We hire out ground-care machines to contractors who keep road banks, dykes and solar parks. We need a remote-controlled tracked slope mower so that nobody walks or rides on a steep bank, and hirers will use it hard.

1. Volume: 200 machines a year.
2. Cut 70 cm wide. Cutting height set from the remote control, from 40 mm or lower to 110 mm or higher.
3. Work up, down and across 30° banks at 3.5 km/h or more. Travel power rated at 2,400 W in all.
4. On any stop or loss of signal it must hold on a 30° bank, and the knives must stand still within 5 s.
5. Average ground pressure no more than 20 kPa, for wet turf.
6. For our trailers: at most 1,250 mm long, 1,250 mm wide and 750 mm high with the transmitter off, and 350 kg.
7. Lashing points that each take 1,500 N, pulled down at 45° and away from the machine's end.
8. It must take our fleet engine: petrol, 452 cm³, 13 PS, 27 N·m at 2,600 rpm, vertical shaft 25.4 x 80 mm, four bolts on a 254 mm circle, 24 V starter.
9. It must charge from our 24 V, 10 A depot chargers.
10. The operator may stand 150 m away.
11. It is hosed down after every hire. People lean on it: covers must take 500 N.
12. On every side, feet must be kept out and thrown stones kept in.
13. Our fitters must be able to renew everything that wears with hand tools, leaving the engine in place.

The maker is a sheet-metal and welding shop with lathes. It has no press tools and no injection moulding.

**Design reasoning**

**What a 30° bank asks**

I aim for 315 kg. On 30° the slope pulls with 315 x 9.81 x 0.5 = 1,545 N. Rolling drag, taken as a tenth of the 2,680 N square to the slope, adds 268 N. At a drive radius of 105 mm that is 95 N·m per track. A skid turn at a friction of 0.7 adds 0.7 x 3,090 N x 0.686 m / 4 / 0.95 m x 0.105 m = 41 N·m, so I need roughly 100 N·m steadily and 140 N·m for seconds.

A hard landing on one track, at 3 g with half the mass, gives 157.5 x 9.81 x 3 = 4.6 kN.

**Cutter between the tracks**

A cutter ahead of the tracks would mow grass before it is flattened. But the tracks are 900 mm long and the deck 808 mm, so that machine would be 1.7 m long against a limit of 1.25 m. The deck therefore goes between the tracks.

The 700 mm knife circle runs between side plates 720 mm apart, which leaves 10 mm a side. A 3 mm skirt takes part of that, with 4 mm to the knives and 3 mm to the frame. With 150 mm tracks outside, the machine is 1,100 mm wide. The price is that each track flattens grass outside the cut, which only the next pass mows.

The tracks bear on 686 mm between end wheels: 3,090 N / (2 x 150 x 686 mm²) = 15.0 kPa.

**Engine on the deck**

If the engine stood on the frame and drove the cutter by belt, 90 mm of lift over a 272 mm centre distance would stretch the run by 14.5 mm and tilt it by 18°. So engine, generator and cutter all ride on the deck. The cutter hub is keyed straight to the crankshaft, and the belt to the generator never notices the lift.

The lift then carries about 87 kg. Four bell cranks with 130 mm arms hold the deck. Two self-locking 3,000 N actuators turn the front shaft, and tie bars turn the rear one alike. They give 2 x 3,000 x 0.13 = 780 N·m against 87 x 9.81 x 0.13 = 111 N·m. The height runs from 35 to 125 mm.

**Driving and holding the tracks**

Hydraulic motors would do the work: 210 N·m at 200 bar takes 66 cm³ per turn. But their pumps would sit on the moving deck, with pressure hoses flexing at every lift. They would still need parking brakes, and a leak ends up on the customer's turf. I choose two 1,200 W, 24 V brushless motors.

An in-line gearmotor does not fit. From side plate to engine shroud there are 216 mm, and motor and brake alone take 198. A right-angle 30:1 gearbox turns the motor along the frame. It gives 105 N·m at 103 rpm, and 210 N·m at peak. Eleven teeth at 60 mm pitch make 68 m/min, or 4.1 km/h.

A 10 N·m spring brake on each motor holds 300 N·m at the sprocket, where the bank asks 81. The hub's 63 mm key bears 105 / 0.0125 / (55 x 3) = 51 MPa, and 102 MPa at peak.

**Power from one engine**

The engine gives 27 N·m x 272 rad/s = 7.3 kW. The 2 kW generator takes over 7 N·m of that, so the knives keep about 19 N·m. A full-speed climb needs 1,813 N x 1.13 m/s = 2.0 kW at the tracks, more than the generator gives after losses. Two 12 V, 35 Ah batteries in the nose cover the difference and recover on the way down.

**Knives that give way**

A rigid bar passes every stump strike to the crankshaft. Two swinging knives fold back instead. Each pulls 0.18 kg x 0.30 m x 272² = 4 kN on its C45 bush. The carrier is 8 mm S355. The lowest turning part, the head of the crankshaft's bolt, stays 4.5 mm above the skirt's edge.

Chains hang behind the deck and in front of it, with a comb of 42 mm gaps inside them. A boot would push rubber flaps in. The chains are too short to reach the knives.

**Frame and tracks**

The side plates are 8 mm S355, joined by square tubes. The 4.6 kN landing acts 107 mm outside the plate, so each of a side's two outriggers brings in 248 N·m. Over the outrigger's own 60 mm height that is a 4 kN couple on the plate. Gussets spread it over 230 mm and bring it to about 1 kN.

Each track beam is a folded 6 mm channel with three nylon wheels on sealed bearings. The front wheel sits in a yoke on an M16 screw. It backs off 40 mm to free the track and has 15 mm more for stretch.

**Made without press tools**

At 200 a year, laser, brake, rolls and a welding jig suit the sheet and plate pieces. Bars and tubes are sawn, bent or turned. Covers are 2 mm DC01 with straight bends or single-axis curves. The cowl and the controller's lid are vacuum-formed ASA, which needs only a male former and draft. The wheels are turned from nylon bar. The HDPE tank is rotomoulded.

Bought parts include engine, gearmotors, generator, tracks, actuators, batteries, bearings, radio and panel fittings.

**Wiring that survives the hose**

The controller sits in a sealed box on rubber buffers, with sealed studs and coded sockets. Battery current to the drives passes a 150 A fuse, a 125 A breaker and a contactor. The stop button opens the contactor, and the brakes close by their springs. The charging socket has its own 15 A fuse, ahead of the breaker.

Looms run through six grommets along the frame. Leads and fuel hose to the deck have slack for the full lift. The antenna stands outside the steel covers.

**Building and servicing**

The welded frame gets its wheels and drives first. The deck is built on a bench with engine, belt and cutter, then raised into the frame, shimmed and pinned. Batteries, controller, covers and tracks follow.

For service, knives unbolt from below. The engine's pulley, 147 mm across, passes the deck's 160 mm hatch, which should let the belt be changed with the engine in place.

**Check against the brief**

- Cut and height: met, 700 mm and 35 to 125 mm.
- Speed and travel power: power met, 2 x 1,200 W at the motors. Speed met on the level, 4.1 km/h; on the bank it hangs on the torque.
- 30° bank: torque not shown. 95 of 105 N·m leaves under a tenth, on a guessed drag and an aimed mass. The drag must be measured on wet turf before release; if torque falls short, the gearboxes need a higher ratio, and 34:1 still keeps the speed, at 4.08 x 30 / 34 = 3.6 km/h. Grip, tipping and the engine's oil supply are to be tested; I estimate tipping beyond 45°.
- Holding: brake torque met, 300 against 81 N·m. Grip is to be tested.
- Knife stop: missed with a broken belt, else to be tested. I estimate 0.16 kg·m² x 272 / 11 N·m = 4 s. Most of the braking comes from the generator through the belt, so a broken belt would mean about 11 s. The crankshaft therefore needs a spring brake of its own, of at least 0.16 x 272 / 5 = 8.7 N·m; the engine's drag, which I put at 11 - 7 = 4 N·m, is then in reserve. Still to be worked out are its build, its room in the 29 mm between cutter hub and wrap guard, and the 0.5 x 0.16 x 272² = 5.9 kJ of heat from each stop. The model below doesn't have this brake, and the machine can't be released without it.
- Ground pressure: met, 15.0 kPa.
- Size and mass: size met, 1,096 x 1,100 x 648 mm. The 315 kg is only my aim: the pieces' masses must be added up before release, and the first machine weighed against the 350 kg.
- Lashing: met at each of four eyes, 750 N x 21 mm / 82 mm³ = 193 MPa in each of its two S235 legs and about 1.1 kN on its worse bolt. With eyes at the panel end alone the machine could shift on the trailer, so two stand on the side plates at the nose, whose cover has slots to lift off over them.
- Engine fit: met, with four 11 mm holes for M10 bolts on a 254.6 mm circle, 25.4 mm bores in hub and pulley for the 80 mm shaft, and 24 V for the starter.
- Charging: met only once a plug is added; socket, leads and fuse suit 24 V and 10 A. Each machine is to come with a plug for a depot charger's lead, with the third pole that bars driving. The plug isn't in the model yet.
- Radio range, hosing down and leaning on covers: to be tested.
- Guarding: to be tested. The front comb's gaps and teeth fill the whole lip, 5 x 42 + 4 x 26 + 2 x 33.5 = 381 mm, and its outer chains hang 168 mm from the middle, past the last gap's edge at 157. How tall grass feeds in through them has to be tried. The stone test must also cover the slits of about 10 mm between skirt and lips at the deck's corners.
- Service by hand tools: to be tested. Knives, tracks, sprockets and chain holders unbolt with the engine in place. The chains' rods are tacked to their holders and would have to be ground free to renew a single chain, so the holders are stocked with rod and chains fitted, and change by five bolts behind and three in front. Pressed bearings and bushes would need a press, so wheels and sprocket shafts are stocked with bearings fitted, and a bolt with sleeves, which is to come with the machine but has still to be modelled, draws bushes out and in. The belt change and the room for those sleeves inside the frame are to be tested.

Weak spots:

- The spanner slots in the track beams: in 4 mm plate I estimate 274 MPa at peak pull and 358 MPa in a 3 g landing, against a yield of 355, and a bent beam can throw its track on the bank. The 6 mm plate brings them to 274 x 4 / 6 = 183 MPa and 358 x 4 / 6 = 239 MPa. They get strain gauges on the first machine.
- The two cooling fans draw through less than 30 cm² of holes, so they will move far less than their rated air. The controller's temperature must be measured.
- The tank holds 3.9 litres, about an hour at full load.

design.py (build123d, millimetres) builds the pieces and their assembly, and ends with product, the parts list, where each made piece names the folder of its shop programs. Its other words: bodies: what moves as one, the first standing still; joins: how the copies of a body hold; joints: a tree, each at 0 in the pose drawn; loops: pins that close a linkage; couples: gears, screws, belts and cables; rolls: how it runs on the floor; cables: drawn only; order: each copy with the way it comes from, and how far; show: about six seconds of the product at work; along: threaded on before the wire is fixed; yearly: how many are made in a year; spec: the ratings, loads, sizes and flows of such a product; drives: what moves each axis; tools: tool points with their payload. Part 1 of 5:

FILE: design.py
"""Remote-controlled tracked slope mower, 70 cm cut. The panel end faces -y; it is drawn at a cutting height of 80."""

import functools
import math

from build123d import *


SIDES = (-1, 1)  # left, right
UP = (Align.CENTER, Align.CENTER, Align.MIN)
DOWN = (Align.CENTER, Align.CENTER, Align.MAX)
CLEAR = {3: 3.4, 4: 4.5, 5: 5.5, 6: 6.6, 8: 9, 10: 11, 12: 13.5, 16: 17.5}  # clearance holes
PITCH = {3: 0.5, 4: 0.7, 5: 0.8, 6: 1, 8: 1.25, 10: 1.5, 12: 1.75, 16: 2}
SEAM = 0.1  # root gap of the welds in the covers
EDGE_BREAK = 0.3  # the brush takes this off the cut edges of sheet blanks

# Covers
SKIN = 2  # sheet of all covers
SKIN_BEND = 3
BODY_HALF = 370
BODY_CORNER = 70
FACE_Y = -520
NOSE_Y = 552
FACE_TOP = 525
FACE_BOTTOM = 409
CREASE_X = 202  # at the face
COVER_SLOPE = 20
FACET_FALL, FACET_RISE = 25, 23.5  # side facets, across and along
COVER_END_Y, COVER_END_X, COVER_CORNER_Y = -368, 226, -322
FACE_BOLT_X, FACE_BOLT_Z = 115, 508
FACET_BOLT_X, FACET_BOLT_Y = 261, -425
WINDOW_TOP, WINDOW_TOP_HALF, WINDOW_KNEE, WINDOW_HALF = 463, 176, 419, 264
RIM_HALF, RIM_NEAR_HALF, RIM_Y, RIM_CORNER = 173, 163, -490, 45
RIM_NEAR_Z, RIM_RISE = 564, 7
PANEL_Y, PANEL_Z, PANEL_LEDGE = -350, 567, 16
BAND_PROUD = 6
BAND_BOTTOM, BAND_TOP = 256, 402
BEAD = 7
SLOTS, SLOT_PITCH, SLOT_W, SLOT_H, SLOT_Z = 9, 61.8, 34, 90, 326
MESH = 1.5  # perforated sheet
MESH_HOLE, MESH_PITCH, MESH_ROW = 7, 13, 10.5  # staggered
FINE_HOLE, FINE_PITCH = 6, 10  # square, in the end cover
STUD_HOLE = 7.5  # clears a weld stud's flange
FAN_X, FAN_Z, FAN_SIZE, FAN_DEEP, FAN_HOLES = (114, 234), 323, 120, 25, 105
WING_Z, WING_FALL, WING_SKIRT = 533.5, 16, 425  # side covers
WING_NEAR, WING_FAR, WING_END_Y = (210, -366), (260, 46), 108
VENTS, VENT_Y, VENT_PITCH, VENT_W, VENT_SKEW = 4, -291, 97, 55, 24
VENT_OUT, VENT_IN, VENT_STEP = 343, 247, 11
WING_BOLTS = ((231.3, -291), (256.5, -68))
SKIRT_BOLT_Y, SKIRT_BOLT_Z = (-270, 70), 470
HOOD_Z, HOOD_NEAR, HOOD_FAR, HOOD_HALF, HOOD_SKIRT = 590, -349, 74, 171, 571
SPREAD = 5.7  # of the rails, hood and cowl, a side
FILLER, FILLER_D, FILLER_BORE, FILLER_DEEP = (-97, -295), 86, 72, 7
HANDLE, HANDLE_SIZE, POCKET_SIZE, HANDLE_STUDS = (16, -309), (102, 66), (68, 28), 86
HANDLE_CUP = (71, 49, 22)  # it reaches under the near lip
COWL_NEAR, COWL_FAR, COWL_HALF, COWL_CORNER = -236, 40, 146, 48
COWL_Z, COWL_DRAFT, COWL_EDGE, COWL_WALL, COWL_FLANGE = 648, 20, 10, 3, 20
COWL_WINDOW = 39  # in from the foot
COWL_STUD_Y = (-170, -20)
NOSE_Z, NOSE_FALL, NOSE_START, NOSE_SLOT = 533, 20, 112, 46
NOSE_BOLTS = ((190, 455), (430, 370))
NOSE_TOP_BOLT_X, NOSE_TOP_BOLT_Y = 60, 128
LAMP_X, LAMP_Z, LAMP_HOLE = 210, 322, 50
HINGE_X, HINGE_Y, HINGE_Z, HINGE_KNUCKLE, HINGE_LEAF = 130, 66, 566, 12, 6
HINGE_SCREWS, HINGE_UP, HINGE_BACK = 36, 12, 24
BUMPER_D, BUMPER_Z, BUMPER_LEG = 20, 246, 177
BUMPER_BOLTS = (127, 157)  # from the middle of its cross run
EYE_Y, EYE_Z, EYE_TILT, EYE_SIZE, EYE_T, EYE_FOOT, EYE_BOLTS = -428, 305, 45, (52, 38), 10, 10, 24
NOSE_EYE_Y, NOSE_PAD = 450, 50  # the nose's eyes, and the square pads under them

# Panel: places on its floor, from the far edge
BREAKER, BREAKER_FRAME, BREAKER_SCREWS = (-83, -63), (56, 88), (56, 96)
BREAKER_BODY = (36, 78, 48)
ANTENNA = (-13, -41)
BUTTON = (28, -31)
STOP = (-13, -101)
BEACON, BEACON_SCREWS = (72, -85), 60
SOCKET, SOCKET_SCREWS = (131, -74), 42
DRAIN, DRAIN_D, DRAIN_WALL, DRAIN_BEND, DRAIN_TURN, DRAIN_LEGS = (40, -139), 12, 1, 24, 65, (24, 30)  # behind the near rim
LATCH, LATCH_SKEW, LATCH_PIN, LATCH_BALL = (140, -20), 10, 13, (70, 23)
RADIO, RADIO_LEAN = (-16, -210, 649), 20

# Frame
PLATE = 8
FRAME_HALF = BODY_HALF - SKIN  # outer faces of the side plates
FRAME_IN = FRAME_HALF - PLATE
TUBE, TUBE_WALL, TUBE_CORNER, TUBE_Z, TUBE_Y = 40, 5, 7.5, 265, (-425, 462)
RAIL_D, RAIL_WALL, RAIL_BEND = 40, 2, 80
RAIL_X, RAIL_Z, RAIL_KNEE_Y = 197, 555, 112  # RAIL_X at the panel's far edge
TAB_W, WING_TAB = 26, (9.2, 12)  # behind and beyond the hole
FACET_TAB_TIP, FACET_TAB_FOOT, FACET_TAB_BEND = 14, 45, 12
TAB_SKEW = 6.5  # lays a sloping tab's edge along its rail
BRACKET_T = 4
BAND_BOLT = (-355, 305)
LOOM_X, LOOM_AT, LOOM_HOLE = 285, ((-250, 497), (-45, 497), (350, 408)), 40
OUTRIGGER, OUTRIGGER_Y, OUTRIGGER_Z = (80, 60, 4), (-190, 220), 148
GUSSET, GUSSET_T, GUSSET_PITCH = (42, 170), 6, 44
EXHAUST_WINDOW = (90, 145)
BEAM_T, BEAM_BEND, BEAM_IN, BEAM_TOP, BEAM_END, BEAM_WEB = 6, 8, 104, 192, 36, (-255, 287)
BEAM_BOTTOM = 69  # a root presses the track against the cheeks before its horns reach the tension plate

# Tracks: 150 x 60 x 35
TRACK_X, TRACK_W, TRACK_PITCH, TRACK_LINKS = 475, 150, 60, 35
BELT_T, LUG_H, CORD = 16, 16, 7  # CORD: pitch line, from the inner face
HORN_H, HORN_GAP, HORN_W = 20, 24, 13
WHEEL_D, WHEEL_W, WHEEL_GROOVE = 150, 84, (54, 100)
WHEEL_Y, WHEEL_Z = (-325, 18, 361), LUG_H + BELT_T + WHEEL_D / 2
SPROCKET_Y, SPROCKET_Z, TEETH, SPROCKET_T = -100, 362, 11, 12
SPROCKET_R = TEETH * TRACK_PITCH / 2 / math.pi - CORD  # where the track lies
SPROCKET_PCD, SPROCKET_BORE = 68, 45
AXLE_D, AXLE_HOLE, SPACER_D = 20, 20.4, 26.9
B6204, B6205 = (20, 47, 14), (25, 52, 15)  # bore, outside, width
YOKE_T, YOKE_BACK, TENSION_Y, TENSION_T, TENSION_TRAVEL, TAKE_UP = 6, 90, 142, 8, 40, 15
SPANNER_SLOT, SPANNER_RISE = (20, 60), 17  # its middle over the screw: the cheek stays deep under it, by the tension plate's foot
HORN_NOTCH = (64, 17)  # its width, and its roof under the screw
GEAR_RATIO, GEARBOX_W, GEARBOX_PCD, GEARBOX_PILOT = 30, 116, 95, 45
SHAFT_D, SHAFT_COLLAR, SHAFT_START = 25, 32, 249
BEARING_X, HOUSING_D, HOUSING_END, SEAL_D = 424, 65, 453, 40
HOUSING_FLANGE, HOUSING_SPIGOT = (115, 10), 7
HUB_FLANGE, HUB_L = 90, 70
DRIVE_KEYS = ((300, 90), (474, 63))  # middle and length; DIN 6885 A 8 x 7
MOTOR_X = FRAME_IN - GEARBOX_W / 2

CUT_Z, CUT_RANGE, CUT_R, CUTTER_Y = 80, (35, 125), 350, -70
DECK_Z, DECK_T, DECK_BEND, DECK_R, SKIRT_T, SKIRT_BOTTOM, SKIRT_ARC = 150, 6, 8, 357, 3, 70, 28
DECK_REAR, DECK_FRONT = -458, 350
COMB_GAPS, COMB_PITCH, COMB_GAP, COMB_CORNER = (10, 5), 68, 42, 3  # in the rear and front lips: grass passes, a boot does not
HATCH_D, GUARD_D, GUARD_PCD, GUARD_PLATE = 160, 200, 180, 3  # pulley and belt come out through the hatch
STAND_T, STAND_BEND, ENGINE_Z, ENGINE_BOLTS = 6, 8, 190, 180  # 254 bolt circle
ENGINE_STAND, GENERATOR_STAND = (135, 115, -115), (106, -60, 72)  # half width; along y, the shut end and the open end
STAND_SLIT, BELT_GUARD_GAP = 6, 5  # under the stands' end flanges and beside the belt guard: water passes, a finger does not
BELT_GUARD_Z, BELT_GUARD_FOOT = 188, 22  # the generator slides over it
CRANK_D, CRANK_L, CRANK_KEY = 25.4, 80, 6.35
BELT_Z, PULLEY_D, GENERATOR_PULLEY, BELT_C, BELT_ANGLE = 165, 140, 71, 272, 20
PULLEY_BOTTOM, PULLEY_TOP = 154, 178
GENERATOR_EARS, BELT_SLACK, BELT_TAKE_UP = 156, 7, 13  # the generator slides towards the engine, and away from it
KNIFE_T, KNIFE_W, KNIFE_R, KNIFE_BORE = 5, 60, 260, 24.4
CARRIER_T, CARRIER_W, CARRIER_Z, CARRIER_BOLTS = 8, 90, 86, 68
CHAINS, CHAIN_PITCH, CHAIN_Y, CHAIN_ROD = 33, 21, -484, 6  # a chain is shorter than its way to the knives
CHAIN_WIRE, CHAIN_LINK, CHAIN_W, CHAIN_LINKS = 5, 21, 18.5, 3
HOLDER_T, HOLDER_Z, HOLDER_HALF, HOLDER_BOLT_PITCH, HOLDER_BOLT_Z = 3, 108, 353, 168, 131
FRONT_CHAINS, FRONT_HOLDER_HALF, FRONT_BOLT_PITCH = 17, 185, 140
LIFT_Y, LIFT_Z, LIFT_D = (-230, 270), 272, 25
ARM, TIE_ARM, CRANK_T = 130, 100, 8
TIE_X, LUG_T = 221, 6
CRANK_X = TIE_X + LUG_T + 1.5
SHIMS = 2  # at each deck and shaft pin; 0 to 4 are fitted, to suit the welded widths
LUG_X = TIE_X - SHIMS
PIVOT_D, BUSH_D, SHOULDER_L, TIE_SHOULDER_L = 12, 14, 16, 10
TIE_HEAD = 4  # a low head: the rear tie pins pass the motors' fins
ACCESS_D = 22  # for the key of the actuators' pins
ACTUATOR_X, ACTUATOR_L, ACTUATOR_PIN, ACTUATOR_EYE = 332, 270, 10.2, 28

# Tank, batteries and controller
TANK, TANK_AT, TANK_EDGE, TANK_WALL = (162, 142, 200), (-95, -326, 266), 12, 4
NECK_D, NECK_BORE, NECK_FLANGE, NECK_TOP = 48, 36, 54, 576
STRAP_T, STRAP_W, STRAP_FOOT, TANK_STRAP_Y, BATTERY_STRAP_Y = 2, 25, 22, -352, 392
FOAM_T, FOAM_FITTED = 3, 2  # the gasket, free and squeezed
PAD_T, PAD_FITTED, TRAY_LIP = 6, 4, 32  # the pads take up 2 either way in a tank's or battery's size
BATTERY, BATTERY_Y, BATTERY_Z = (195, 130, 165), 369, 222
TRAY_DRAIN_X, TRAY_DRAIN_D = 340, 12  # one at each end of the battery tray
SINK, SINK_Y, SINK_Z, SINK_BASE, SINK_FIN = (320, 184), -469, 368, 9, 11
BUFFER_X, BUFFER_PITCH, BUFFER, BUFFER_STUD = 148, 100, 20, 18
LID, LID_T, LID_FLANGE, LID_CORNER, LID_EDGE, LID_DRAFT = (240, 152, 52), 3, 16, 12, 8, 5
BOARD, BOARD_T, BOARD_R, BOARD_LIFT, BOARD_HOLES = (220, 136), 2, 3, 5, (100, 62)
SUPPLY_POST, BRIDGE_POSTS = (10, 4.5), ((25.5, -62), (50.5, -2), (104, -2))  # screws by the heavy terminals and capacitors, against shaking
POLES, POLE_PITCH, POLE_D, POLE_Z = 8, 25, 16, 34  # a sealed stud for each phase and each side of the supply
LOOM_SOCKETS = {"left side": (-18, -5), "machine": (-18, 32), "panel": (-55, 32), "right side": (-92, 32)}  # on the lid's face
LOOM_BARREL, LOOM_NOSE, LOOM_PLUG_L = 21, (22, 12), 50
POLE_FLANGE, LOOM_FLANGE, FLAT_SEAL, SEAL_FITTED = 20, 27, 1.5, 1.2  # the flanges squeeze their washers by a fifth
CONTACTOR_X, RECEIVER_X, CONTACTOR_SCREWS, FUSE_SCREWS = -265, 265, 68, 90
CHARGE_FUSE_X, LOGIC_FUSE_AT, RELAY_X, RELAY_Y = 200, (-392, 400), -160, (-110, -150)


def tan(degrees):
    return math.tan(math.radians(degrees))


def sin(degrees):
    return math.sin(math.radians(degrees))


def cos(degrees):
    return math.cos(math.radians(degrees))


def aim(at, axis, x=None):
    """A place whose z runs along axis."""
    return Location(Plane(origin=at, z_dir=axis, x_dir=x))


def outward(side, x, y, z):
    """A place on the left or right whose z points away from the middle and whose y points up."""
    return aim((side * x, y, z), (side, 0, 0), (0, side, 0))


def both(half):
    """The whole outline, from its right half."""
    return [*half, *((-x, *rest) for x, *rest in reversed(half) if x)]


def rounded(points, radius):
    """A polygon with round corners; a third number in a point is its own radius."""
    with BuildSketch() as outline:
        with BuildLine():
            Polyline(*(p[:2] for p in points), close=True)
        make_face()
        for p in points:
            if r := p[2] if len(p) > 2 else radius:
                fillet(outline.vertices().sort_by_distance((p[0], p[1], 0))[0], r)
    face = outline.sketch.face()
    return face if face.normal_at().Z > 0 else -face


def folded(points, t, radius):
    """The section of a sheet t thick whose middle runs through points, with that inner bend radius."""
    spots = [Vector(*p) for p in points]
    ways = [(b - a).normalized() for a, b in zip(spots, spots[1:])]
    radii = radius if isinstance(radius, tuple) else (radius,) * len(ways)
    faces = []
    for side in SIDES:
        face = []
        for k, spot in enumerate(spots):
            before, after = ways[max(k - 1, 0)], ways[min(k, len(ways) - 1)]
            mitre = (before + after) / (1 + before.dot(after))
            corner, turn = spot + Vector(-mitre.Y, mitre.X) * (side * t / 2), before.cross(after).Z
            face.append((corner.X, corner.Y, radii[k - 1] + t * (turn * side < 0) if abs(turn) > 1e-6 else 0))
        faces.append(face)
    return rounded(faces[0] + faces[1][::-1], 0)


def flange(start, end, top, bottom, t, radius):
    """A flange bent down from a level sheet, which lies left of start to end and stops radius + t short of that line."""
    along = Vector(*end) - Vector(*start)
    plane = Plane(origin=(*start, 0), x_dir=(along.Y, -along.X, 0), z_dir=-along)
    with BuildPart() as bent:
        with BuildSketch(plane):
            add(folded([(-radius - t - 1, top - t / 2), (-t / 2, top - t / 2), (-t / 2, bottom)], t, radius))
        extrude(amount=-along.length)
    return bent.part


def turned(profile):
    """The half section of a round piece, from (radius, z)."""
    return Plane.XZ * rounded(profile, 0)


def swept(points, radius, d, wall=0):
    """Rod or tube bent through points."""
    with BuildPart() as bent:
        with BuildLine() as path:
            FilletPolyline(*points, radius=radius)
        with BuildSketch(Plane(origin=points[0], z_dir=Vector(points[1]) - Vector(points[0]))):
            Circle(d / 2)
            if wall:
                Circle(d / 2 - wall, mode=Mode.SUBTRACT)
        sweep(path=path.wire())
    return bent.part


def perforated(outline, holes):
    """A face with many round holes, (x, y, diameter)."""
    return Face(outline.outer_wire(), [Wire.make_circle(d / 2, Plane(origin=(x, y, 0))) for x, y, d in holes])


def cut_edges(sheet, start):
    """The edges of the skin that runs from the face start on round the bends."""
    owners, skin, edges = {}, [start], []
    for face in sheet.faces():
        for edge in face.edges():
            owners.setdefault(edge, []).append(face)
    for face in skin:
        for edge in face.edges():
            other, at = next(f for f in owners[edge] if f != face), edge.position_at(0.5)
            if other.normal_at(at).dot(face.normal_at(at)) < 0.99:
                edges.append(edge)
            elif other not in skin:
                skin.append(other)
    return edges


def brushed(sheet, side=None, shortest=0):
    """A sheet piece with its cut edges broken, on both skins or on the one that looks along side; as_cut is the piece before the brush.

    Edges under shortest lie deep in the reliefs between flanges."""
    with BuildPart() as piece:
        add(sheet)
        flats = piece.faces().filter_by(GeomType.PLANE).sort_by(SortBy.AREA, reverse=True)
        facing = lambda way: flats.filter_by(lambda f: f.normal_at().dot(Vector(way)) > 0.99)
        skins = [facing(side)[0]] if side else [flats[0], facing(-flats[0].normal_at()).sort_by_distance(flats[0].center())[0]]
        chamfer([edge for skin in skins for edge in cut_edges(piece.part, skin) if edge.length > shortest], EDGE_BREAK)
    piece.part.as_cut = sheet
    return piece.part


def staggered(x, y, columns, rows):
    """The holes of one perforated field about x, y."""
    return [(x + (i - (columns - 1 - j % 2) / 2) * MESH_PITCH, y + (j - (rows - 1) / 2) * MESH_ROW, MESH_HOLE) for j in range(rows) for i in range(columns - j % 2)]


def square(wide, high, x=0, y=0):
    return [(x + i * wide / 2, y + j * high / 2) for i, j in ((-1, -1), (1, -1), (1, 1), (-1, 1))]


def bolt_circle(d):
    return [(d / 2 * cos(a), d / 2 * sin(a)) for a in (45, 135, 225, 315)]


# Planes of the covers' outer faces
FACE = Plane.XZ.offset(-FACE_Y)
BAND = Plane.XZ.offset(BAND_PROUD - FACE_Y)
SLOPE = Vector(0, -sin(COVER_SLOPE), cos(COVER_SLOPE))
MIDDLE_FACET = Plane(origin=(0, FACE_Y, FACE_TOP), x_dir=(1, 0, 0), z_dir=SLOPE)
FACET = {s: Plane(origin=(s * CREASE_X, FACE_Y, FACE_TOP), x_dir=(0, 1, tan(FACET_RISE)), z_dir=(s * tan(FACET_FALL), -tan(FACET_RISE), 1)) for s in SIDES}
PANEL = Plane(origin=(0, PANEL_Y, PANEL_Z), x_dir=(1, 0, 0), z_dir=SLOPE)
WING = {s: Plane(origin=(s * BODY_HALF, 0, WING_Z), x_dir=(cos(WING_FALL), 0, -s * sin(WING_FALL)), z_dir=(s * sin(WING_FALL), 0, cos(WING_FALL))) for s in SIDES}
NOSE = Plane(origin=(0, NOSE_START, NOSE_Z), x_dir=(1, 0, 0), z_dir=(0, sin(NOSE_FALL), cos(NOSE_FALL)))
HOOD = Plane.XY.offset(HOOD_Z)


def onto(plane, x, y, lift=0):
    """The place on plane over x, y, raised square to it by lift."""
    n, o = plane.z_dir, plane.origin
    at = Vector(x, y, o.Z - (n.X * (x - o.X) + n.Y * (y - o.Y)) / n.Z)
    return aim(at + n * lift, n, plane.x_dir)


def on_panel(spot, lift=0, turn=0):
    return Location(PANEL) * Location((*spot, lift), (0, 0, turn))


def rail_x(y):
    return RAIL_X + (y - PANEL_Y) * tan(SPREAD)


def hood_x(y):
    return HOOD_HALF + (y - HOOD_NEAR) * tan(SPREAD)


def cowl_x(y):
    return COWL_HALF + (y - COWL_NEAR) * tan(SPREAD)


def down_wing(x):
    """Across a side cover's slope, from its outer edge."""
    return (x - BODY_HALF) / cos(WING_FALL)


LATCHES = [on_panel((s * LATCH[0], LATCH[1]), turn=-s * LATCH_SKEW) for s in SIDES]
BALLS = [(at * Pos(0, *LATCH_BALL)).position for at in LATCHES]
KEEPERS = [Location((ball.X, ball.Y, HOOD_Z), (0, 0, -s * LATCH_SKEW)) for s, ball in zip(SIDES, BALLS)]
LATCH_SCREWS = [at * Pos(x, -13) for at in LATCHES for x in (-7.5, 7.5)]
KEEPER_SCREWS = [at * Pos(x, 17) for at in KEEPERS for x in (-7.5, 7.5)]
PANEL_SCREWS = [
    *(on_panel(spot) for spot in square(*BREAKER_SCREWS, *BREAKER)),
    *(on_panel((SOCKET[0], SOCKET[1] + s * SOCKET_SCREWS / 2)) for s in SIDES),
]
BEACON_STUDS = [on_panel(BEACON, turn=a) * Pos(0, BEACON_SCREWS / 2) for a in (0, 120, 240)]
FACE_STUDS = [(s * x, z) for s in SIDES for x, z in ((60, 471), (250, 452))]
BAND_STUDS = [(x * SLOT_PITCH, z) for x in (-4.55, -0.5) for z in (SLOT_Z - 40, SLOT_Z + 40)]
FAN_SCREWS = [spot for x in FAN_X for spot in square(FAN_HOLES, FAN_HOLES, x, FAN_Z)]
WING_STUDS = [(down_wing(310), VENT_Y + (k + 0.5) * VENT_PITCH + 13) for k in range(VENTS - 1)]
COWL_STUDS = [(s * (cowl_x(y) + COWL_FLANGE / 2 + 1), y) for s in SIDES for y in COWL_STUD_Y]
EYE_HOLES = [(EYE_Y + s * EYE_BOLTS / 2 * cos(EYE_TILT), EYE_Z + s * EYE_BOLTS / 2 * sin(EYE_TILT)) for s in SIDES]
NOSE_EYE_HOLES = [(NOSE_EYE_Y - s * EYE_BOLTS / 2 * cos(EYE_TILT), EYE_Z + s * EYE_BOLTS / 2 * sin(EYE_TILT)) for s in SIDES]
HINGE_SCREW_X = [s * HINGE_X + k * HINGE_SCREWS / 2 for s in SIDES for k in SIDES]


# ---------------------------------------------------------------- covers
def roof():
    """All that lies under the end cover's three facets."""
    with BuildPart() as under:
        with Locations((0, FACE_Y + 110, 300)):
            Box(2 * BODY_HALF + 40, 260, 400, align=UP)
        for plane in (MIDDLE_FACET, *FACET.values()):
            split(bisect_by=plane.offset(-SKIN), keep=Keep.BOTTOM)
        fillet([e for e in under.edges() if 150 < abs(e.center().X) < 250 and abs(e.tangent_at().Y) > 0.8], SKIN_BEND)
    return under.part


def rim_outline(grow, end_y):
    """The panel's recess from above, up to end_y."""
    splay = (RIM_HALF - RIM_NEAR_HALF) / (COVER_END_Y - RIM_Y)
    return rounded(both([(RIM_NEAR_HALF + grow, RIM_Y - grow, RIM_CORNER + grow), (RIM_HALF + grow + (end_y - COVER_END_Y) * splay, end_y, 0)]), 0)


def end_outline():
    """The middle of the end cover's wall from above."""
    half, y = BODY_HALF - SKIN / 2, FACE_Y + SKIN / 2
    return rounded(both([(half, y, BODY_CORNER - SKIN / 2), (half, COVER_CORNER_Y, 0), (COVER_END_X, COVER_END_Y, 0)]), 0)


def make_end_cover_top():
    with BuildPart() as form:
        with BuildSketch():
            add(end_outline())
            add(rim_outline(SEAM, COVER_END_Y + 20), mode=Mode.SUBTRACT)
        extrude(amount=700)
        add(roof(), mode=Mode.INTERSECT)
    with BuildPart() as top:
        thicken([f for f in form.faces() if f.normal_at().Z > 0.5], amount=SKIN)
        with Locations(*(onto(FACET[s], s * FACET_BOLT_X, FACET_BOLT_Y) for s in SIDES)):
            Hole(CLEAR[8] / 2, 2 * SKIN)
    return brushed(top.part)


def make_end_cover_wall():
    with BuildPart() as form:
        with BuildSketch(Plane.XY.offset(FACE_BOTTOM)):
            add(end_outline())
        extrude(amount=300)
        add(Pos(0, 0, -SEAM) * roof(), mode=Mode.INTERSECT)
    with BuildPart() as wall:
        thicken([f for f in form.faces() if abs(f.normal_at().Z) < 0.01 and f.normal_at().Y < 0.01], amount=SKIN / 2, both=True)
        with BuildSketch(FACE.offset(1)):
            add(rounded(both([(WINDOW_HALF, FACE_BOTTOM - 5, 0), (WINDOW_HALF, WINDOW_KNEE, 2), (WINDOW_TOP_HALF, WINDOW_TOP, 8)]), 0))
            with Locations(*((s * FACE_BOLT_X, FACE_BOLT_Z) for s in SIDES)):
                Circle(CLEAR[8] / 2)
        extrude(amount=-2 * SKIN, mode=Mode.SUBTRACT)
    return brushed(wall.part)


def make_panel_rim():
    with BuildPart() as form:
        with BuildSketch():
            add(rim_outline(-SKIN / 2, COVER_END_Y))
        extrude(amount=700)
        split(bisect_by=PANEL.offset(SKIN / 2 * sin(COVER_SLOPE) + SEAM), keep=Keep.TOP)
        split(bisect_by=Plane(origin=(0, RIM_Y, RIM_NEAR_Z), z_dir=(0, -sin(RIM_RISE), cos(RIM_RISE))), keep=Keep.BOTTOM)
    with BuildPart() as rim:
        thicken([f for f in form.faces() if abs(f.normal_at().Z) < 0.01 and f.normal_at().Y < 0.01], amount=SKIN / 2, both=True)
    return brushed(rim.part)


def make_panel():
    """The floor of the recess; the hood shuts on its ledge."""
    deep = (PANEL_Y - RIM_Y) / cos(COVER_SLOPE) + 1
    knee = (PANEL_Y + SKIN / 2 * tan(COVER_SLOPE / 2), PANEL_Z - SKIN / 2)
    with BuildPart() as panel:
        with BuildSketch(Plane.YZ):
            add(folded([(knee[0] - 170 * cos(COVER_SLOPE), knee[1] - 170 * sin(COVER_SLOPE)), knee, (PANEL_Y + PANEL_LEDGE, knee[1])], SKIN, SKIN_BEND))
        extrude(amount=RIM_HALF + 1, both=True)
        with BuildSketch(PANEL):
            add(rounded(both([(RIM_NEAR_HALF + 1, -deep, RIM_CORNER), (RIM_HALF + 0.5, -20, 0), (RIM_HALF + 0.5, 40, 0)]), 0))
        extrude(amount=30, both=True, mode=Mode.INTERSECT)
        with BuildSketch(PANEL):
            with Locations(BREAKER):
                RectangleRounded(37, 46, 1)  # nose of a two-pole DIN breaker
            for spot, d in ((ANTENNA, 12.5), (BUTTON, 16.2), (STOP, 22.3), (BEACON, 14), (SOCKET, 20)):
                with Locations(spot):
                    Circle(d / 2)
            with Locations(*((s * DRAIN[0], DRAIN[1]) for s in SIDES)):
                Circle(DRAIN_D / 2 + SEAM)
        extrude(amount=-SKIN, mode=Mode.SUBTRACT)
        with Locations(*PANEL_SCREWS, *LATCH_SCREWS, *BEACON_STUDS):
            Hole(CLEAR[4] / 2, SKIN)
    return panel.part


DRAIN_PATH = [(0, 0, 0), (0, 0, -DRAIN_LEGS[0]), (0, -DRAIN_LEGS[1] * sin(DRAIN_TURN), -DRAIN_LEGS[0] - DRAIN_LEGS[1] * cos(DRAIN_TURN))]


def make_drain_tube():
    """Flush with the panel's floor at its low edge; its hose runs down behind the band"""
    return swept(DRAIN_PATH, DRAIN_BEND, DRAIN_D, DRAIN_WALL)


def make_end_grille():
    """Drawn in the face's coordinates."""
    reach = lambda z: WINDOW_HALF + 3 - max(z - WINDOW_KNEE, 0) * (WINDOW_HALF - WINDOW_TOP_HALF) / (WINDOW_TOP - WINDOW_KNEE)
    rows = [WINDOW_TOP - 7 - k * FINE_PITCH for k in range(5)]
    holes = [(i * FINE_PITCH, z, FINE_HOLE) for z in rows for i in range(-27, 28) if abs(i) * FINE_PITCH < reach(z)]
    outline = rounded(both([(WINDOW_HALF + 12, BAND_TOP), (WINDOW_HALF + 12, WINDOW_TOP + 2), (WINDOW_TOP_HALF, WINDOW_TOP + 16)]), 3)
    with BuildPart() as grille:
        extrude(perforated(outline, holes + [(*spot, STUD_HOLE) for spot in FACE_STUDS]), MESH)
    return brushed(grille.part, (0, 0, 1))


def band_line(inset):
    """Corners of the band from above, inset from its outer face."""
    half, y = BODY_HALF + BAND_PROUD - inset, FACE_Y - BAND_PROUD + inset
    return [(-half, COVER_CORNER_Y), (-half, y), (half, y), (half, COVER_CORNER_Y)]


def make_band():
    with BuildPart() as band:
        with BuildSketch(Plane.XY.offset(BAND_BOTTOM)):
            add(folded(band_line(SKIN / 2), SKIN, BODY_CORNER + BAND_PROUD - SKIN))
        extrude(amount=BAND_TOP - BAND_BOTTOM)
        with BuildSketch(BAND):
            with Locations((0, SLOT_Z)):
                with GridLocations(SLOT_PITCH, 0, SLOTS, 1):
                    RectangleRounded(SLOT_W, SLOT_H, 4)
            with Locations(*FAN_SCREWS):
                Circle(CLEAR[4] / 2)
        extrude(amount=-SKIN, mode=Mode.SUBTRACT)
        with BuildSketch(Plane.YZ):
            with Locations(*EYE_HOLES):
                Circle(CLEAR[6] / 2)
            with Locations(BAND_BOLT):
                Circle(CLEAR[8] / 2)
        extrude(amount=2 * BODY_HALF, both=True, mode=Mode.SUBTRACT)
    return brushed(band.part)


BEAD_PATH = [(*spot, BAND_TOP + math.sqrt((BEAD / 2 + SEAM) ** 2 - (BEAD / 2 - SKIN) ** 2)) for spot in band_line(BEAD / 2)]
BEAD_BEND = BODY_CORNER + BAND_PROUD - BEAD / 2


def make_band_bead():
    """The band's rolled shoulder is a rod welded on and ground in"""
    return swept(BEAD_PATH, BEAD_BEND, BEAD)


def make_band_grille():
    """Drawn in the face's coordinates."""
    holes = [hole for k in range(SLOTS) for hole in staggered((k - (SLOTS - 1) / 2) * SLOT_PITCH, SLOT_Z, 3, 9)]
    holes += [(*spot, STUD_HOLE) for spot in BAND_STUDS] + [(*spot, CLEAR[4]) for spot in FAN_SCREWS]
    half = FAN_X[1] + FAN_SIZE / 2 + 2
    with BuildPart() as grille:
        extrude(perforated(rounded(both([(half, FAN_Z - FAN_SIZE / 2), (half, FAN_Z + FAN_SIZE / 2)]), 3), holes), MESH)
    return brushed(grille.part, (0, 0, 1))


def vent(k):
    """Corners of a vent on the right cover's slope."""
    y, inner = VENT_Y + k * VENT_PITCH, VENT_IN + k * VENT_STEP
    back = (VENT_OUT - inner) * tan(VENT_SKEW)
    lean = VENT_W * tan(SPREAD)
    return [(down_wing(inner), y - back, 8), (down_wing(VENT_OUT), y, 3), (down_wing(VENT_OUT), y + VENT_W, 12), (down_wing(inner + lean), y - back + VENT_W + lean * tan(VENT_SKEW), 3)]


def make_side_cover_right():
    near = COVER_CORNER_Y + 3
    knee = (BODY_HALF - SKIN / 2, WING_Z + SKIN / 2 * tan(WING_FALL) - SKIN / 2 / cos(WING_FALL))
    edge = [(down_wing(WING_NEAR[0]), WING_NEAR[1], 2), (down_wing(COVER_END_X), WING_NEAR[1]), (-6, near), (60, near), (60, WING_END_Y), (-6, WING_END_Y), (down_wing(WING_FAR[0]), WING_FAR[1], 2)]
    with BuildPart() as cover:
        with BuildSketch(Plane.XZ):
            add(folded([(knee[0] - 170, knee[1] + 170 * tan(WING_FALL)), knee, (knee[0], WING_SKIRT)], SKIN, SKIN_BEND))
        extrude(amount=400, both=True)
        with BuildSketch(WING[1]):
            add(rounded(edge, 0))
        extrude(amount=150, both=True, mode=Mode.INTERSECT)
        with BuildSketch(WING[1]):
            for k in range(VENTS):
                add(rounded(vent(k), 0))
            with Locations(*((down_wing(x), y) for x, y in WING_BOLTS)):
                Circle(CLEAR[8] / 2)
        extrude(amount=-SKIN, mode=Mode.SUBTRACT)
        with Locations(*(outward(1, BODY_HALF, y, SKIRT_BOLT_Z) for y in SKIRT_BOLT_Y)):
            Hole(CLEAR[8] / 2, SKIN)
    return brushed(cover.part)


def make_side_cover_left():
    with BuildPart() as cover:
        add(mirror(make_side_cover_right().as_cut, Plane.YZ, mode=Mode.PRIVATE))
    return brushed(cover.part)


def make_vent_grille():
    """Drawn on the right cover's slope; turned over, it fits the left."""
    first, last = vent(0), vent(VENTS - 1)
    outline = rounded([(first[0][0] - 3, first[0][1] - 12), (first[1][0] + 12, first[1][1] - 6), (last[2][0] + 12, last[2][1] + 16), (last[3][0] - 3, last[3][1] + 10)], 3)
    holes = []
    for k in range(VENTS):
        near, corner = (Vector(*p[:2]) for p in vent(k)[:2])
        along = (near - corner).normalized()
        for row in range(5):
            start = corner + Vector(0, (row + 0.5) * VENT_W / 5) + along * (MESH_PITCH * (row % 2 / 2 + 0.2))
            spots = (start + along * (i * MESH_PITCH) for i in range(9))
            holes += [(p.X, p.Y, MESH_HOLE) for p in spots if p.X > near.X + row + 4]
    with BuildPart() as grille:
        extrude(perforated(outline, holes + [(*spot, STUD_HOLE) for spot in WING_STUDS]), MESH)
    return brushed(grille.part)


def cowl_outline(inset, corner=None):
    """The cowl's foot, inset."""
    near, far = COWL_NEAR + inset, COWL_FAR - inset
    return rounded(both([(cowl_x(y) - inset / cos(SPREAD), y) for y in (near, far)]), corner or COWL_CORNER - inset)


def make_hood():
    edge = SKIN + SKIN_BEND
    corners = lambda across, along: both([(hood_x(y) - across / cos(SPREAD), y) for y in (HOOD_NEAR + along, HOOD_FAR - along)])
    ends, sides = corners(edge + 1.5, 0), corners(0, edge + 1.5)
    with BuildPart() as hood:
        with BuildSketch(HOOD):
            add(rounded(corners(edge, edge), 0))
        extrude(amount=-SKIN)
        add(flange(ends[3], ends[0], HOOD_Z, PANEL_Z, SKIN, SKIN_BEND))
        add(flange(ends[1], ends[2], HOOD_Z, HOOD_SKIRT, SKIN, SKIN_BEND))
        add(flange(sides[0], sides[1], HOOD_Z, PANEL_Z + 2, SKIN, SKIN_BEND))
        add(flange(sides[2], sides[3], HOOD_Z, PANEL_Z + 2, SKIN, SKIN_BEND))
        with BuildSketch(HOOD):
            add(cowl_outline(-1.5))
            with Locations(FILLER):
                Circle(FILLER_D / 2 + SEAM)
            with Locations(HANDLE):
                RectangleRounded(HANDLE_CUP[0] + 1, HANDLE_CUP[1] + 1, 4)
                with GridLocations(HANDLE_STUDS, 0, 2, 1):
                    Circle(CLEAR[4] / 2)
        extrude(amount=-SKIN, mode=Mode.SUBTRACT)
        with Locations(*KEEPER_SCREWS):
            Hole(CLEAR[4] / 2, SKIN)
        with Locations(*(aim((x, HOOD_FAR, HINGE_Z + HINGE_UP), (0, 1, 0)) for x in HINGE_SCREW_X)):
            Hole(CLEAR[5] / 2, SKIN)
    return brushed(hood.part, shortest=SKIN_BEND)


FILLER_RING = [(FILLER_BORE / 2, -FILLER_DEEP - 1), (FILLER_D / 2, -FILLER_DEEP - 1), (FILLER_D / 2, 0), (FILLER_D / 2 - 0.5, 0), (FILLER_BORE / 2, 0.5 - FILLER_DEEP)]


def make_filler_ring():
    """The dish round the fuel cap is turned and welded in"""
    with BuildPart() as ring:
        revolve(turned(FILLER_RING), Axis.Z)
    return ring.part


def cowl_body(inset):
    """The cowl's outside, or with its wall as inset, its inside."""
    foot, top = HOOD_Z - SKIN - inset, COWL_Z - inset
    lean = lambda z: (z - HOOD_Z) * tan(COWL_DRAFT) + inset / cos(COWL_DRAFT)
    with BuildPart() as body:
        with BuildSketch(Plane.XY.offset(foot)):
            add(cowl_outline(lean(foot)))
        extrude(amount=top - foot, taper=COWL_DRAFT)
        fillet(body.edges().group_by(Axis.Z)[-1], COWL_EDGE - inset)
    return body.part


def cowl_trim():
    return rounded(both([(cowl_x(y) + COWL_FLANGE, y) for y in (COWL_NEAR - 9, COWL_FAR + 9)]), 12)


def cowl_window():
    return cowl_outline(COWL_WINDOW, 14)


def make_cowl():
    with BuildPart() as cowl:
        with BuildSketch(HOOD.offset(-SKIN)):
            add(cowl_trim())
        extrude(amount=-COWL_WALL)
        add(cowl_body(0))
        add(cowl_body(COWL_WALL), mode=Mode.SUBTRACT)
        with BuildSketch(HOOD.offset(-2 * COWL_WALL - SKIN)):
            add(cowl_window())
            with Locations(*COWL_STUDS):
                Circle(STUD_HOLE / 2)
        extrude(amount=100, mode=Mode.SUBTRACT)
    return cowl.part


def make_cowl_grille():
    with BuildPart() as grille:
        extrude(perforated(cowl_outline(COWL_WINDOW - 9, 20), staggered(0, (COWL_NEAR + COWL_FAR) / 2, 17, 19)), MESH)
    return brushed(grille.part, (0, 0, 1))


def nose_outline():
    """The middle of the nose's wall from above"""
    half = BODY_HALF - SKIN / 2
    return rounded(both([(half, NOSE_START, 0), (half, NOSE_Y - SKIN / 2, BODY_CORNER - SKIN / 2)]), 0)


def make_nose_top():
    """Slotted for the rails"""
    back = WING_FAR[1] + 12
    with BuildPart() as form:
        with BuildSketch():
            add(nose_outline())
            add(rounded(both([(rail_x(back), HOOD_FAR + 6), (rail_x(back) + 5, back), (WING_FAR[0] + 6, back), (BODY_HALF - 8, NOSE_START), (BODY_HALF - 8, NOSE_START + 9)]), 0))
            for s in SIDES:
                add(rounded([(s * (rail_x(y) + k * NOSE_SLOT / 2), y, r) for y, k, r in ((0, -1, 0), (0, 1, 0), (TUBE_Y[1] + 28, 1, 16), (TUBE_Y[1] + 28, -1, 16))], 0), mode=Mode.SUBTRACT)
        extrude(amount=700)
        split(bisect_by=NOSE.offset(-SKIN), keep=Keep.BOTTOM)
    with BuildPart() as top:
        thicken([f for f in form.faces() if f.normal_at().Z > 0.5], amount=SKIN)
        with Locations(*(onto(NOSE, s * NOSE_TOP_BOLT_X, NOSE_TOP_BOLT_Y) for s in SIDES)):
            Hole(CLEAR[8] / 2, SKIN)
    return brushed(top.part)


def make_nose_wall():
    """With two lamp holes, and slots to lift off over the eyes"""
    with BuildPart() as form:
        with BuildSketch(Plane.XY.offset(BAND_BOTTOM + 1)):
            add(nose_outline())
        extrude(amount=400)
        split(bisect_by=NOSE.offset(-SKIN - SEAM), keep=Keep.BOTTOM)
    with BuildPart() as wall:
        thicken([f for f in form.faces() if abs(f.normal_at().Z) < 0.01 and f.normal_at().Y > -0.01], amount=SKIN / 2, both=True)
        with BuildSketch(Plane.YZ):
            add(rounded([(0, 0), (LIFT_Y[1] + 70, 0), (LIFT_Y[1] + 70, LIFT_Z + 25, 20), (NOSE_START + 30, WING_SKIRT, 20), (0, WING_SKIRT)], 0))
            with Locations((NOSE_EYE_Y, BAND_BOTTOM)):
                RectangleRounded(NOSE_PAD + 6, 2 * (EYE_Z + NOSE_PAD / 2 + 3 - BAND_BOTTOM), 8)
            with Locations(*NOSE_BOLTS):
                Circle(CLEAR[8] / 2)
        extrude(amount=2 * BODY_HALF, both=True, mode=Mode.SUBTRACT)
        with Locations(*(aim((s * LAMP_X, NOSE_Y, LAMP_Z), (0, 1, 0)) for s in SIDES)):
            Hole(LAMP_HOLE / 2 + 0.25, SKIN)
    return brushed(wall.part)


BUMPER_HALF = FRAME_HALF + BUMPER_D / 2
BUMPER_PATH = [(-BUMPER_HALF, BUMPER_LEG, 0), (-BUMPER_HALF, 0, 0), (BUMPER_HALF, 0, 0), (BUMPER_HALF, BUMPER_LEG, 0)]
BUMPER_BEND = BODY_CORNER + 5
BUMPER_Y = (FACE_Y - 2, NOSE_Y + 2)


def make_bumper():
    with BuildPart() as bumper:
        add(swept(BUMPER_PATH, BUMPER_BEND, BUMPER_D))
        with BuildSketch(Plane.YZ):
            with Locations(*((y, 0) for y in BUMPER_BOLTS)):
                Circle(CLEAR[6] / 2)
        extrude(amount=2 * BODY_HALF, both=True, mode=Mode.SUBTRACT)
    return bumper.part


def eye_blank():
    long, wide = EYE_SIZE
    with BuildPart() as eye:
        with BuildSketch():
            RectangleRounded(long, wide, 3, align=(Align.CENTER, Align.MIN))
            with Locations((0, EYE_FOOT)):
                RectangleRounded(long - 14, wide - EYE_FOOT - 7, 2, align=(Align.CENTER, Align.MIN), mode=Mode.SUBTRACT)
        extrude(amount=EYE_T / 2, both=True)
    return eye.part


def make_tie_down_eye():
    """x along the band, y away from it."""
    with BuildPart() as eye:
        add(eye_blank())
        with Locations(*(aim((s * EYE_BOLTS / 2, 0, 0), (0, -1, 0)) for s in SIDES)):
            Hole(6 / 2, EYE_FOOT + 2)
    return eye.part


def rail_path():
    """In its own plane: x along it from the panel's far edge, z as in the product."""
    along = lambda y: (y - PANEL_Y) / cos(SPREAD)
    foot = TUBE_Z + TUBE / 2
    low = RAIL_Z - (TUBE_Y[1] - RAIL_KNEE_Y) * tan(NOSE_FALL)
    return [(along(y), 0, z) for y, z in ((TUBE_Y[0], foot), (TUBE_Y[0], RAIL_Z), (RAIL_KNEE_Y, RAIL_Z), (TUBE_Y[1], low), (TUBE_Y[1], foot))]


def make_rail():
    return swept(rail_path(), RAIL_BEND, RAIL_D, RAIL_WALL)


# ---------------------------------------------------------------- frame
GEARBOX_BOLTS = bolt_circle(GEARBOX_PCD)
RAM_PINS = [(LIFT_Y[1] - ACTUATOR_L, LIFT_Z + ARM), (LIFT_Y[1], LIFT_Z + ARM)]
BUMPER_HOLES = [(y + way * along, BUMPER_Z) for y, way in zip(BUMPER_Y, (1, -1)) for along in BUMPER_BOLTS]


def plate(outline, t, holes=()):
    """A flat piece with round holes, (x, y, diameter)."""
    with BuildPart() as flat:
        with BuildSketch():
            add(outline)
            for x, y, d in holes:
                with Locations((x, y)):
                    Circle(d / 2, mode=Mode.SUBTRACT)
        extrude(amount=t)
    return flat.part


def belted(circles):
    """The outline round circles (x, y, radius), listed anticlockwise."""
    ways = []
    for (x0, y0, r0), (x1, y1, r1) in zip(circles, circles[1:] + circles[:1]):
        ways.append(math.degrees(math.atan2(y1 - y0, x1 - x0) - math.acos((r0 - r1) / math.hypot(x1 - x0, y1 - y0))))
    rim = lambda circle, a: (circle[0] + circle[2] * cos(a), circle[1] + circle[2] * sin(a))
    with BuildSketch() as outline:
        with BuildLine():
            for k, circle in enumerate(circles):
                CenterArc(circle[:2], circle[2], ways[k - 1], (ways[k] - ways[k - 1]) % 360)
                Line(rim(circle, ways[k]), rim(circles[(k + 1) % len(circles)], ways[k]))
        make_face()
    return outline.sketch.face()


def make_side_plate():
    """x is the product's y, and y its z."""
    rear, front, top, foot = TUBE_Y[0] - 25, TUBE_Y[1] + TUBE / 2, 525, OUTRIGGER_Z - 42
    corner = 444.8 + (rear - FACE_Y) * tan(FACET_RISE)
    outline = [(rear, 225, 8), (OUTRIGGER_Y[0] - 150, 225), (OUTRIGGER_Y[0] - 55, foot), (OUTRIGGER_Y[0] + 55, foot), (OUTRIGGER_Y[0] + 95, 165), (OUTRIGGER_Y[1] - 95, 165),
               (OUTRIGGER_Y[1] - 55, foot), (OUTRIGGER_Y[1] + 55, foot), (OUTRIGGER_Y[1] + 120, 205), (front, 205, 8), (front, top - (front - NOSE_START) * tan(NOSE_FALL), 8),
               (NOSE_START, top), (rear + (top - corner) / tan(FACET_RISE), top), (rear, corner, 8)]
    with BuildPart() as side:
        with BuildSketch():
            add(rounded(outline, 20))
            with Locations((CUTTER_Y + EXHAUST_Y, ENGINE_Z + EXHAUST_Z + 12)):
                RectangleRounded(*EXHAUST_WINDOW, 25, mode=Mode.SUBTRACT)
            with Locations((-285, 375), (100, 405)):
                SlotOverall(120, 60, mode=Mode.SUBTRACT)
        extrude(amount=PLATE)
        for spots, d in (
            ([(SPROCKET_Y, SPROCKET_Z)], HOUSING_D + 0.3),
            ([(SPROCKET_Y + y, SPROCKET_Z + z) for y, z in GEARBOX_BOLTS], CLEAR[8]),
            ([(y, LIFT_Z) for y in LIFT_Y], BUSH_D),
            (RAM_PINS, ACCESS_D),
            (EYE_HOLES + NOSE_EYE_HOLES, CLEAR[6]),
            ([LOGIC_FUSE_AT], 5),
            (BUMPER_HOLES, 6),
            ([BAND_BOLT, *NOSE_BOLTS, *((y, SKIRT_BOLT_Z) for y in SKIRT_BOLT_Y)], 8),
        ):
            with Locations(*spots):
                Hole(d / 2)
    return brushed(side.part)


def box_tube(w, h, wall, corner, length):
    with BuildPart() as tube:
        with BuildSketch(Plane.YZ):
            RectangleRounded(w, h, corner)
            RectangleRounded(w - 2 * wall, h - 2 * wall, corner - wall, mode=Mode.SUBTRACT)
        extrude(amount=length / 2, both=True)
    return tube.part


TUBE_HOLES = [(x + s * CONTACTOR_SCREWS / 2, 0) for x in (CONTACTOR_X, RECEIVER_X) for s in SIDES], [*((s * FUSE_SCREWS / 2, 0) for s in SIDES), (CHARGE_FUSE_X, 0)]


def cross_tube(holes):
    with BuildPart() as tube:
        add(box_tube(TUBE, TUBE, TUBE_WALL, TUBE_CORNER, 2 * FRAME_IN))
        with Locations(*((x, y, TUBE / 2) for x, y in holes)):
            Hole(5 / 2, TUBE_WALL + 1)
    return tube.part


def make_rear_cross_tube():
    return cross_tube(TUBE_HOLES[0])


def make_front_cross_tube():
    return cross_tube(TUBE_HOLES[1])


BEAM_HALF = BEAM_IN / 2 + BEAM_T
OUTRIGGER_L = TRACK_X - BEAM_HALF - FRAME_HALF

def make_outrigger():
    return box_tube(*OUTRIGGER, 2 * OUTRIGGER[2], OUTRIGGER_L)


def make_gusset():
    """Stands on an outrigger and carries its moment up the side plate; the corner is cut away for the outrigger's weld."""
    base, high = GUSSET
    return plate(rounded([(7, 0), (base, 0), (base, 8), (GUSSET_T, high), (0, high), (0, 7)], 0), GUSSET_T)


def make_track_beam():
    half, top, low, knee = BEAM_HALF - BEAM_T / 2, BEAM_TOP - BEAM_T / 2, BEAM_BOTTOM, BEAM_TOP - 20
    rear, front = WHEEL_Y[0], WHEEL_Y[2] + TAKE_UP
    side = [(rear - BEAM_END, low, 30), (front + BEAM_END, low, 30), (front + BEAM_END, WHEEL_Z + 28, 24), (BEAM_WEB[1], knee, 4), (BEAM_WEB[1], BEAM_TOP + 5),
            (BEAM_WEB[0], BEAM_TOP + 5), (BEAM_WEB[0], knee, 4), (rear - BEAM_END, WHEEL_Z + 24, 24)]
    with BuildPart() as beam:
        with BuildSketch(Plane.XZ):
            add(folded([(-half, low - 5), (-half, top), (half, top), (half, low - 5)], BEAM_T, BEAM_BEND))
        extrude(amount=450, both=True)
        with BuildSketch(Plane.YZ):
            add(rounded(side, 0))
            with Locations(*((y, WHEEL_Z) for y in WHEEL_Y[:2])):
                Circle(AXLE_HOLE / 2, mode=Mode.SUBTRACT)
            with Locations((WHEEL_Y[2] + (TAKE_UP - TENSION_TRAVEL) / 2, WHEEL_Z)):
                SlotCenterToCenter(TAKE_UP + TENSION_TRAVEL, AXLE_HOLE, mode=Mode.SUBTRACT)
            with Locations((TENSION_Y + TENSION_T / 2, WHEEL_Z + SPANNER_RISE)):
                with GridLocations(SPANNER_SLOT[0] + TENSION_T + 2, 0, 2, 1):
                    SlotOverall(SPANNER_SLOT[1], SPANNER_SLOT[0], rotation=90, mode=Mode.SUBTRACT)  # a spanner for each nut
        extrude(amount=BEAM_IN, both=True, mode=Mode.INTERSECT)
    return brushed(beam.part)


def make_tension_plate():
    """About the screw; notched over the track's horns."""
    half, top, foot = BEAM_IN / 2 - SEAM, BEAM_TOP - BEAM_T - WHEEL_Z - SEAM, BEAM_BOTTOM + 10 - WHEEL_Z
    notch, roof = HORN_NOTCH[0] / 2, -HORN_NOTCH[1]
    return plate(rounded(both([(notch, roof, 5), (notch, foot, 3), (half, foot, 3), (half, top, BEAM_BEND + 2)]), 0), TENSION_T, [(0, 0, 16.5)])


BEARING_END = BEARING_X + B6205[2]
CIRCLIP_T, CIRCLIP_GROOVE = 2, (55, 2.15)  # DIN 472, 52 bore
HOUSING_START = FRAME_HALF - HOUSING_SPIGOT
HOUSING_L = HOUSING_END - HOUSING_START


def make_bearing_housing():
    """z runs outward from the spigot's end. The gearbox's pilot and the bearing share one bore's axis, and four bolts clamp the side plate between the two."""
    seat, groove, out, bore = B6205[1] / 2, BEARING_END - HOUSING_START, HOUSING_D / 2, GEARBOX_PILOT / 2
    rim, back, front = HOUSING_FLANGE[0] / 2, HOUSING_SPIGOT, HOUSING_SPIGOT + HOUSING_FLANGE[1]
    profile = [(bore + 0.5, 0), (out - 1, 0), (out, 1), (out, back), (rim, back), (rim, front), (out + 2, front), (out, front + 2), (out, HOUSING_L - 1), (out - 1, HOUSING_L), (seat + 0.5, HOUSING_L), (seat, HOUSING_L - 1),
               (seat, groove + CIRCLIP_GROOVE[1]), (CIRCLIP_GROOVE[0] / 2, groove + CIRCLIP_GROOVE[1]), (CIRCLIP_GROOVE[0] / 2, groove), (seat, groove),
               (seat, BEARING_X - HOUSING_START), (bore, BEARING_X - HOUSING_START), (bore, 0.5)]
    with BuildPart() as housing:
        revolve(turned(profile), Axis.Z)
        with Locations(*GEARBOX_BOLTS):
            Hole(CLEAR[8] / 2)
    return housing.part


def make_band_pad():
    """Packs the band out from the side plate."""
    outline = rounded(square(110, 56, EYE_Y + 35, EYE_Z), 5)
    return plate(outline, BAND_PROUD, [*((*spot, CLEAR[6]) for spot in EYE_HOLES), (*BAND_BOLT, CLEAR[8])])


def make_nose_pad():
    """Brings a nose eye out from the side plate as far as the band's eyes stand."""
    return plate(rounded(square(NOSE_PAD, NOSE_PAD, NOSE_EYE_Y, EYE_Z), 5), SKIN + BAND_PROUD, [(*spot, CLEAR[6]) for spot in NOSE_EYE_HOLES])


def make_rail_tab():
    behind, beyond = WING_TAB
    return plate(rounded([(-behind, -TAB_W / 2, 0), (beyond, -TAB_W / 2, 4), (beyond, TAB_W / 2, 4), (-behind, TAB_W / 2, 0)], 0), PLATE, [(0, 0, 8)])


def make_facet_tab():
    """About its bolt; the foot is bent down to lie on the side plate."""
    dip = math.degrees(math.atan(tan(FACET_FALL) * cos(FACET_RISE)))
    knee = (FRAME_IN - PLATE / 2 - FACET_BOLT_X + (SKIN + PLATE / 2) * sin(dip)) / cos(dip)
    toe = (-knee - FACET_TAB_FOOT * sin(dip), PLATE / 2 - FACET_TAB_FOOT * cos(dip))
    with BuildPart() as tab:
        with BuildSketch(Plane.XZ):
            add(folded([(FACET_TAB_TIP, PLATE / 2), (-knee, PLATE / 2), toe], PLATE, FACET_TAB_BEND))
        extrude(amount=TAB_W / 2, both=True)
        fillet(tab.edges().filter_by(Axis.Z).group_by(Axis.X)[-1], 4)
        with Locations((0, 0, PLATE)):
            Hole(8 / 2)
    return tab.part


def make_loom_bracket():
    """About its grommet; x points to the side plate."""
    r, reach = LOOM_HOLE / 2 + 6, FRAME_IN - LOOM_X
    return plate(rounded([(reach, -r, 0), (reach, r, 0), (-r, r, r - 1), (-r, -r, r - 1)], 0), BRACKET_T, [(0, 0, LOOM_HOLE)])


BRACKET_Y = TUBE_Y[0] - RAIL_D / 2
BUFFER_Z = [SINK_Z + s * BUFFER_PITCH / 2 for s in SIDES]


def make_cover_bracket_right():
    """Carries the controller's buffers and one bolt of the end cover's face."""
    leg, face, knee = BRACKET_Y - BRACKET_T / 2, FACE_Y + SKIN + BRACKET_T / 2, FACE_BOLT_Z - 22
    inner, outer, foot = FACE_BOLT_X - 17, rail_x(TUBE_Y[0]) + 12, TUBE_Z + TUBE / 2 + 10
    with BuildPart() as bracket:
        with BuildSketch(Plane.YZ):
            add(folded([(leg, foot), (leg, knee), (face, knee), (face, FACE_BOLT_Z + 12)], BRACKET_T, BRACKET_T))
        extrude(amount=outer)
        with BuildSketch(Plane.XZ):
            add(rounded([(BUFFER_X - 14, foot), (outer, foot), (outer, knee - 30), (inner + 34, knee - 14), (inner + 34, FACE_BOLT_Z + 12), (inner, FACE_BOLT_Z + 12), (inner, knee - 18), (BUFFER_X - 14, knee - 50)], 4))
            with Locations(*((BUFFER_X, z) for z in BUFFER_Z)):
                Circle(CLEAR[6] / 2, mode=Mode.SUBTRACT)
            with Locations((FACE_BOLT_X, FACE_BOLT_Z)):
                Circle(CLEAR[8] / 2, mode=Mode.SUBTRACT)
        extrude(amount=600, mode=Mode.INTERSECT)
    return bracket.part


def make_cover_bracket_left():
    with BuildPart() as bracket:
        add(mirror(make_cover_bracket_right(), Plane.YZ, mode=Mode.PRIVATE))
    return bracket.part


HINGE_BAR_Z = HINGE_Z - HINGE_KNUCKLE / 2
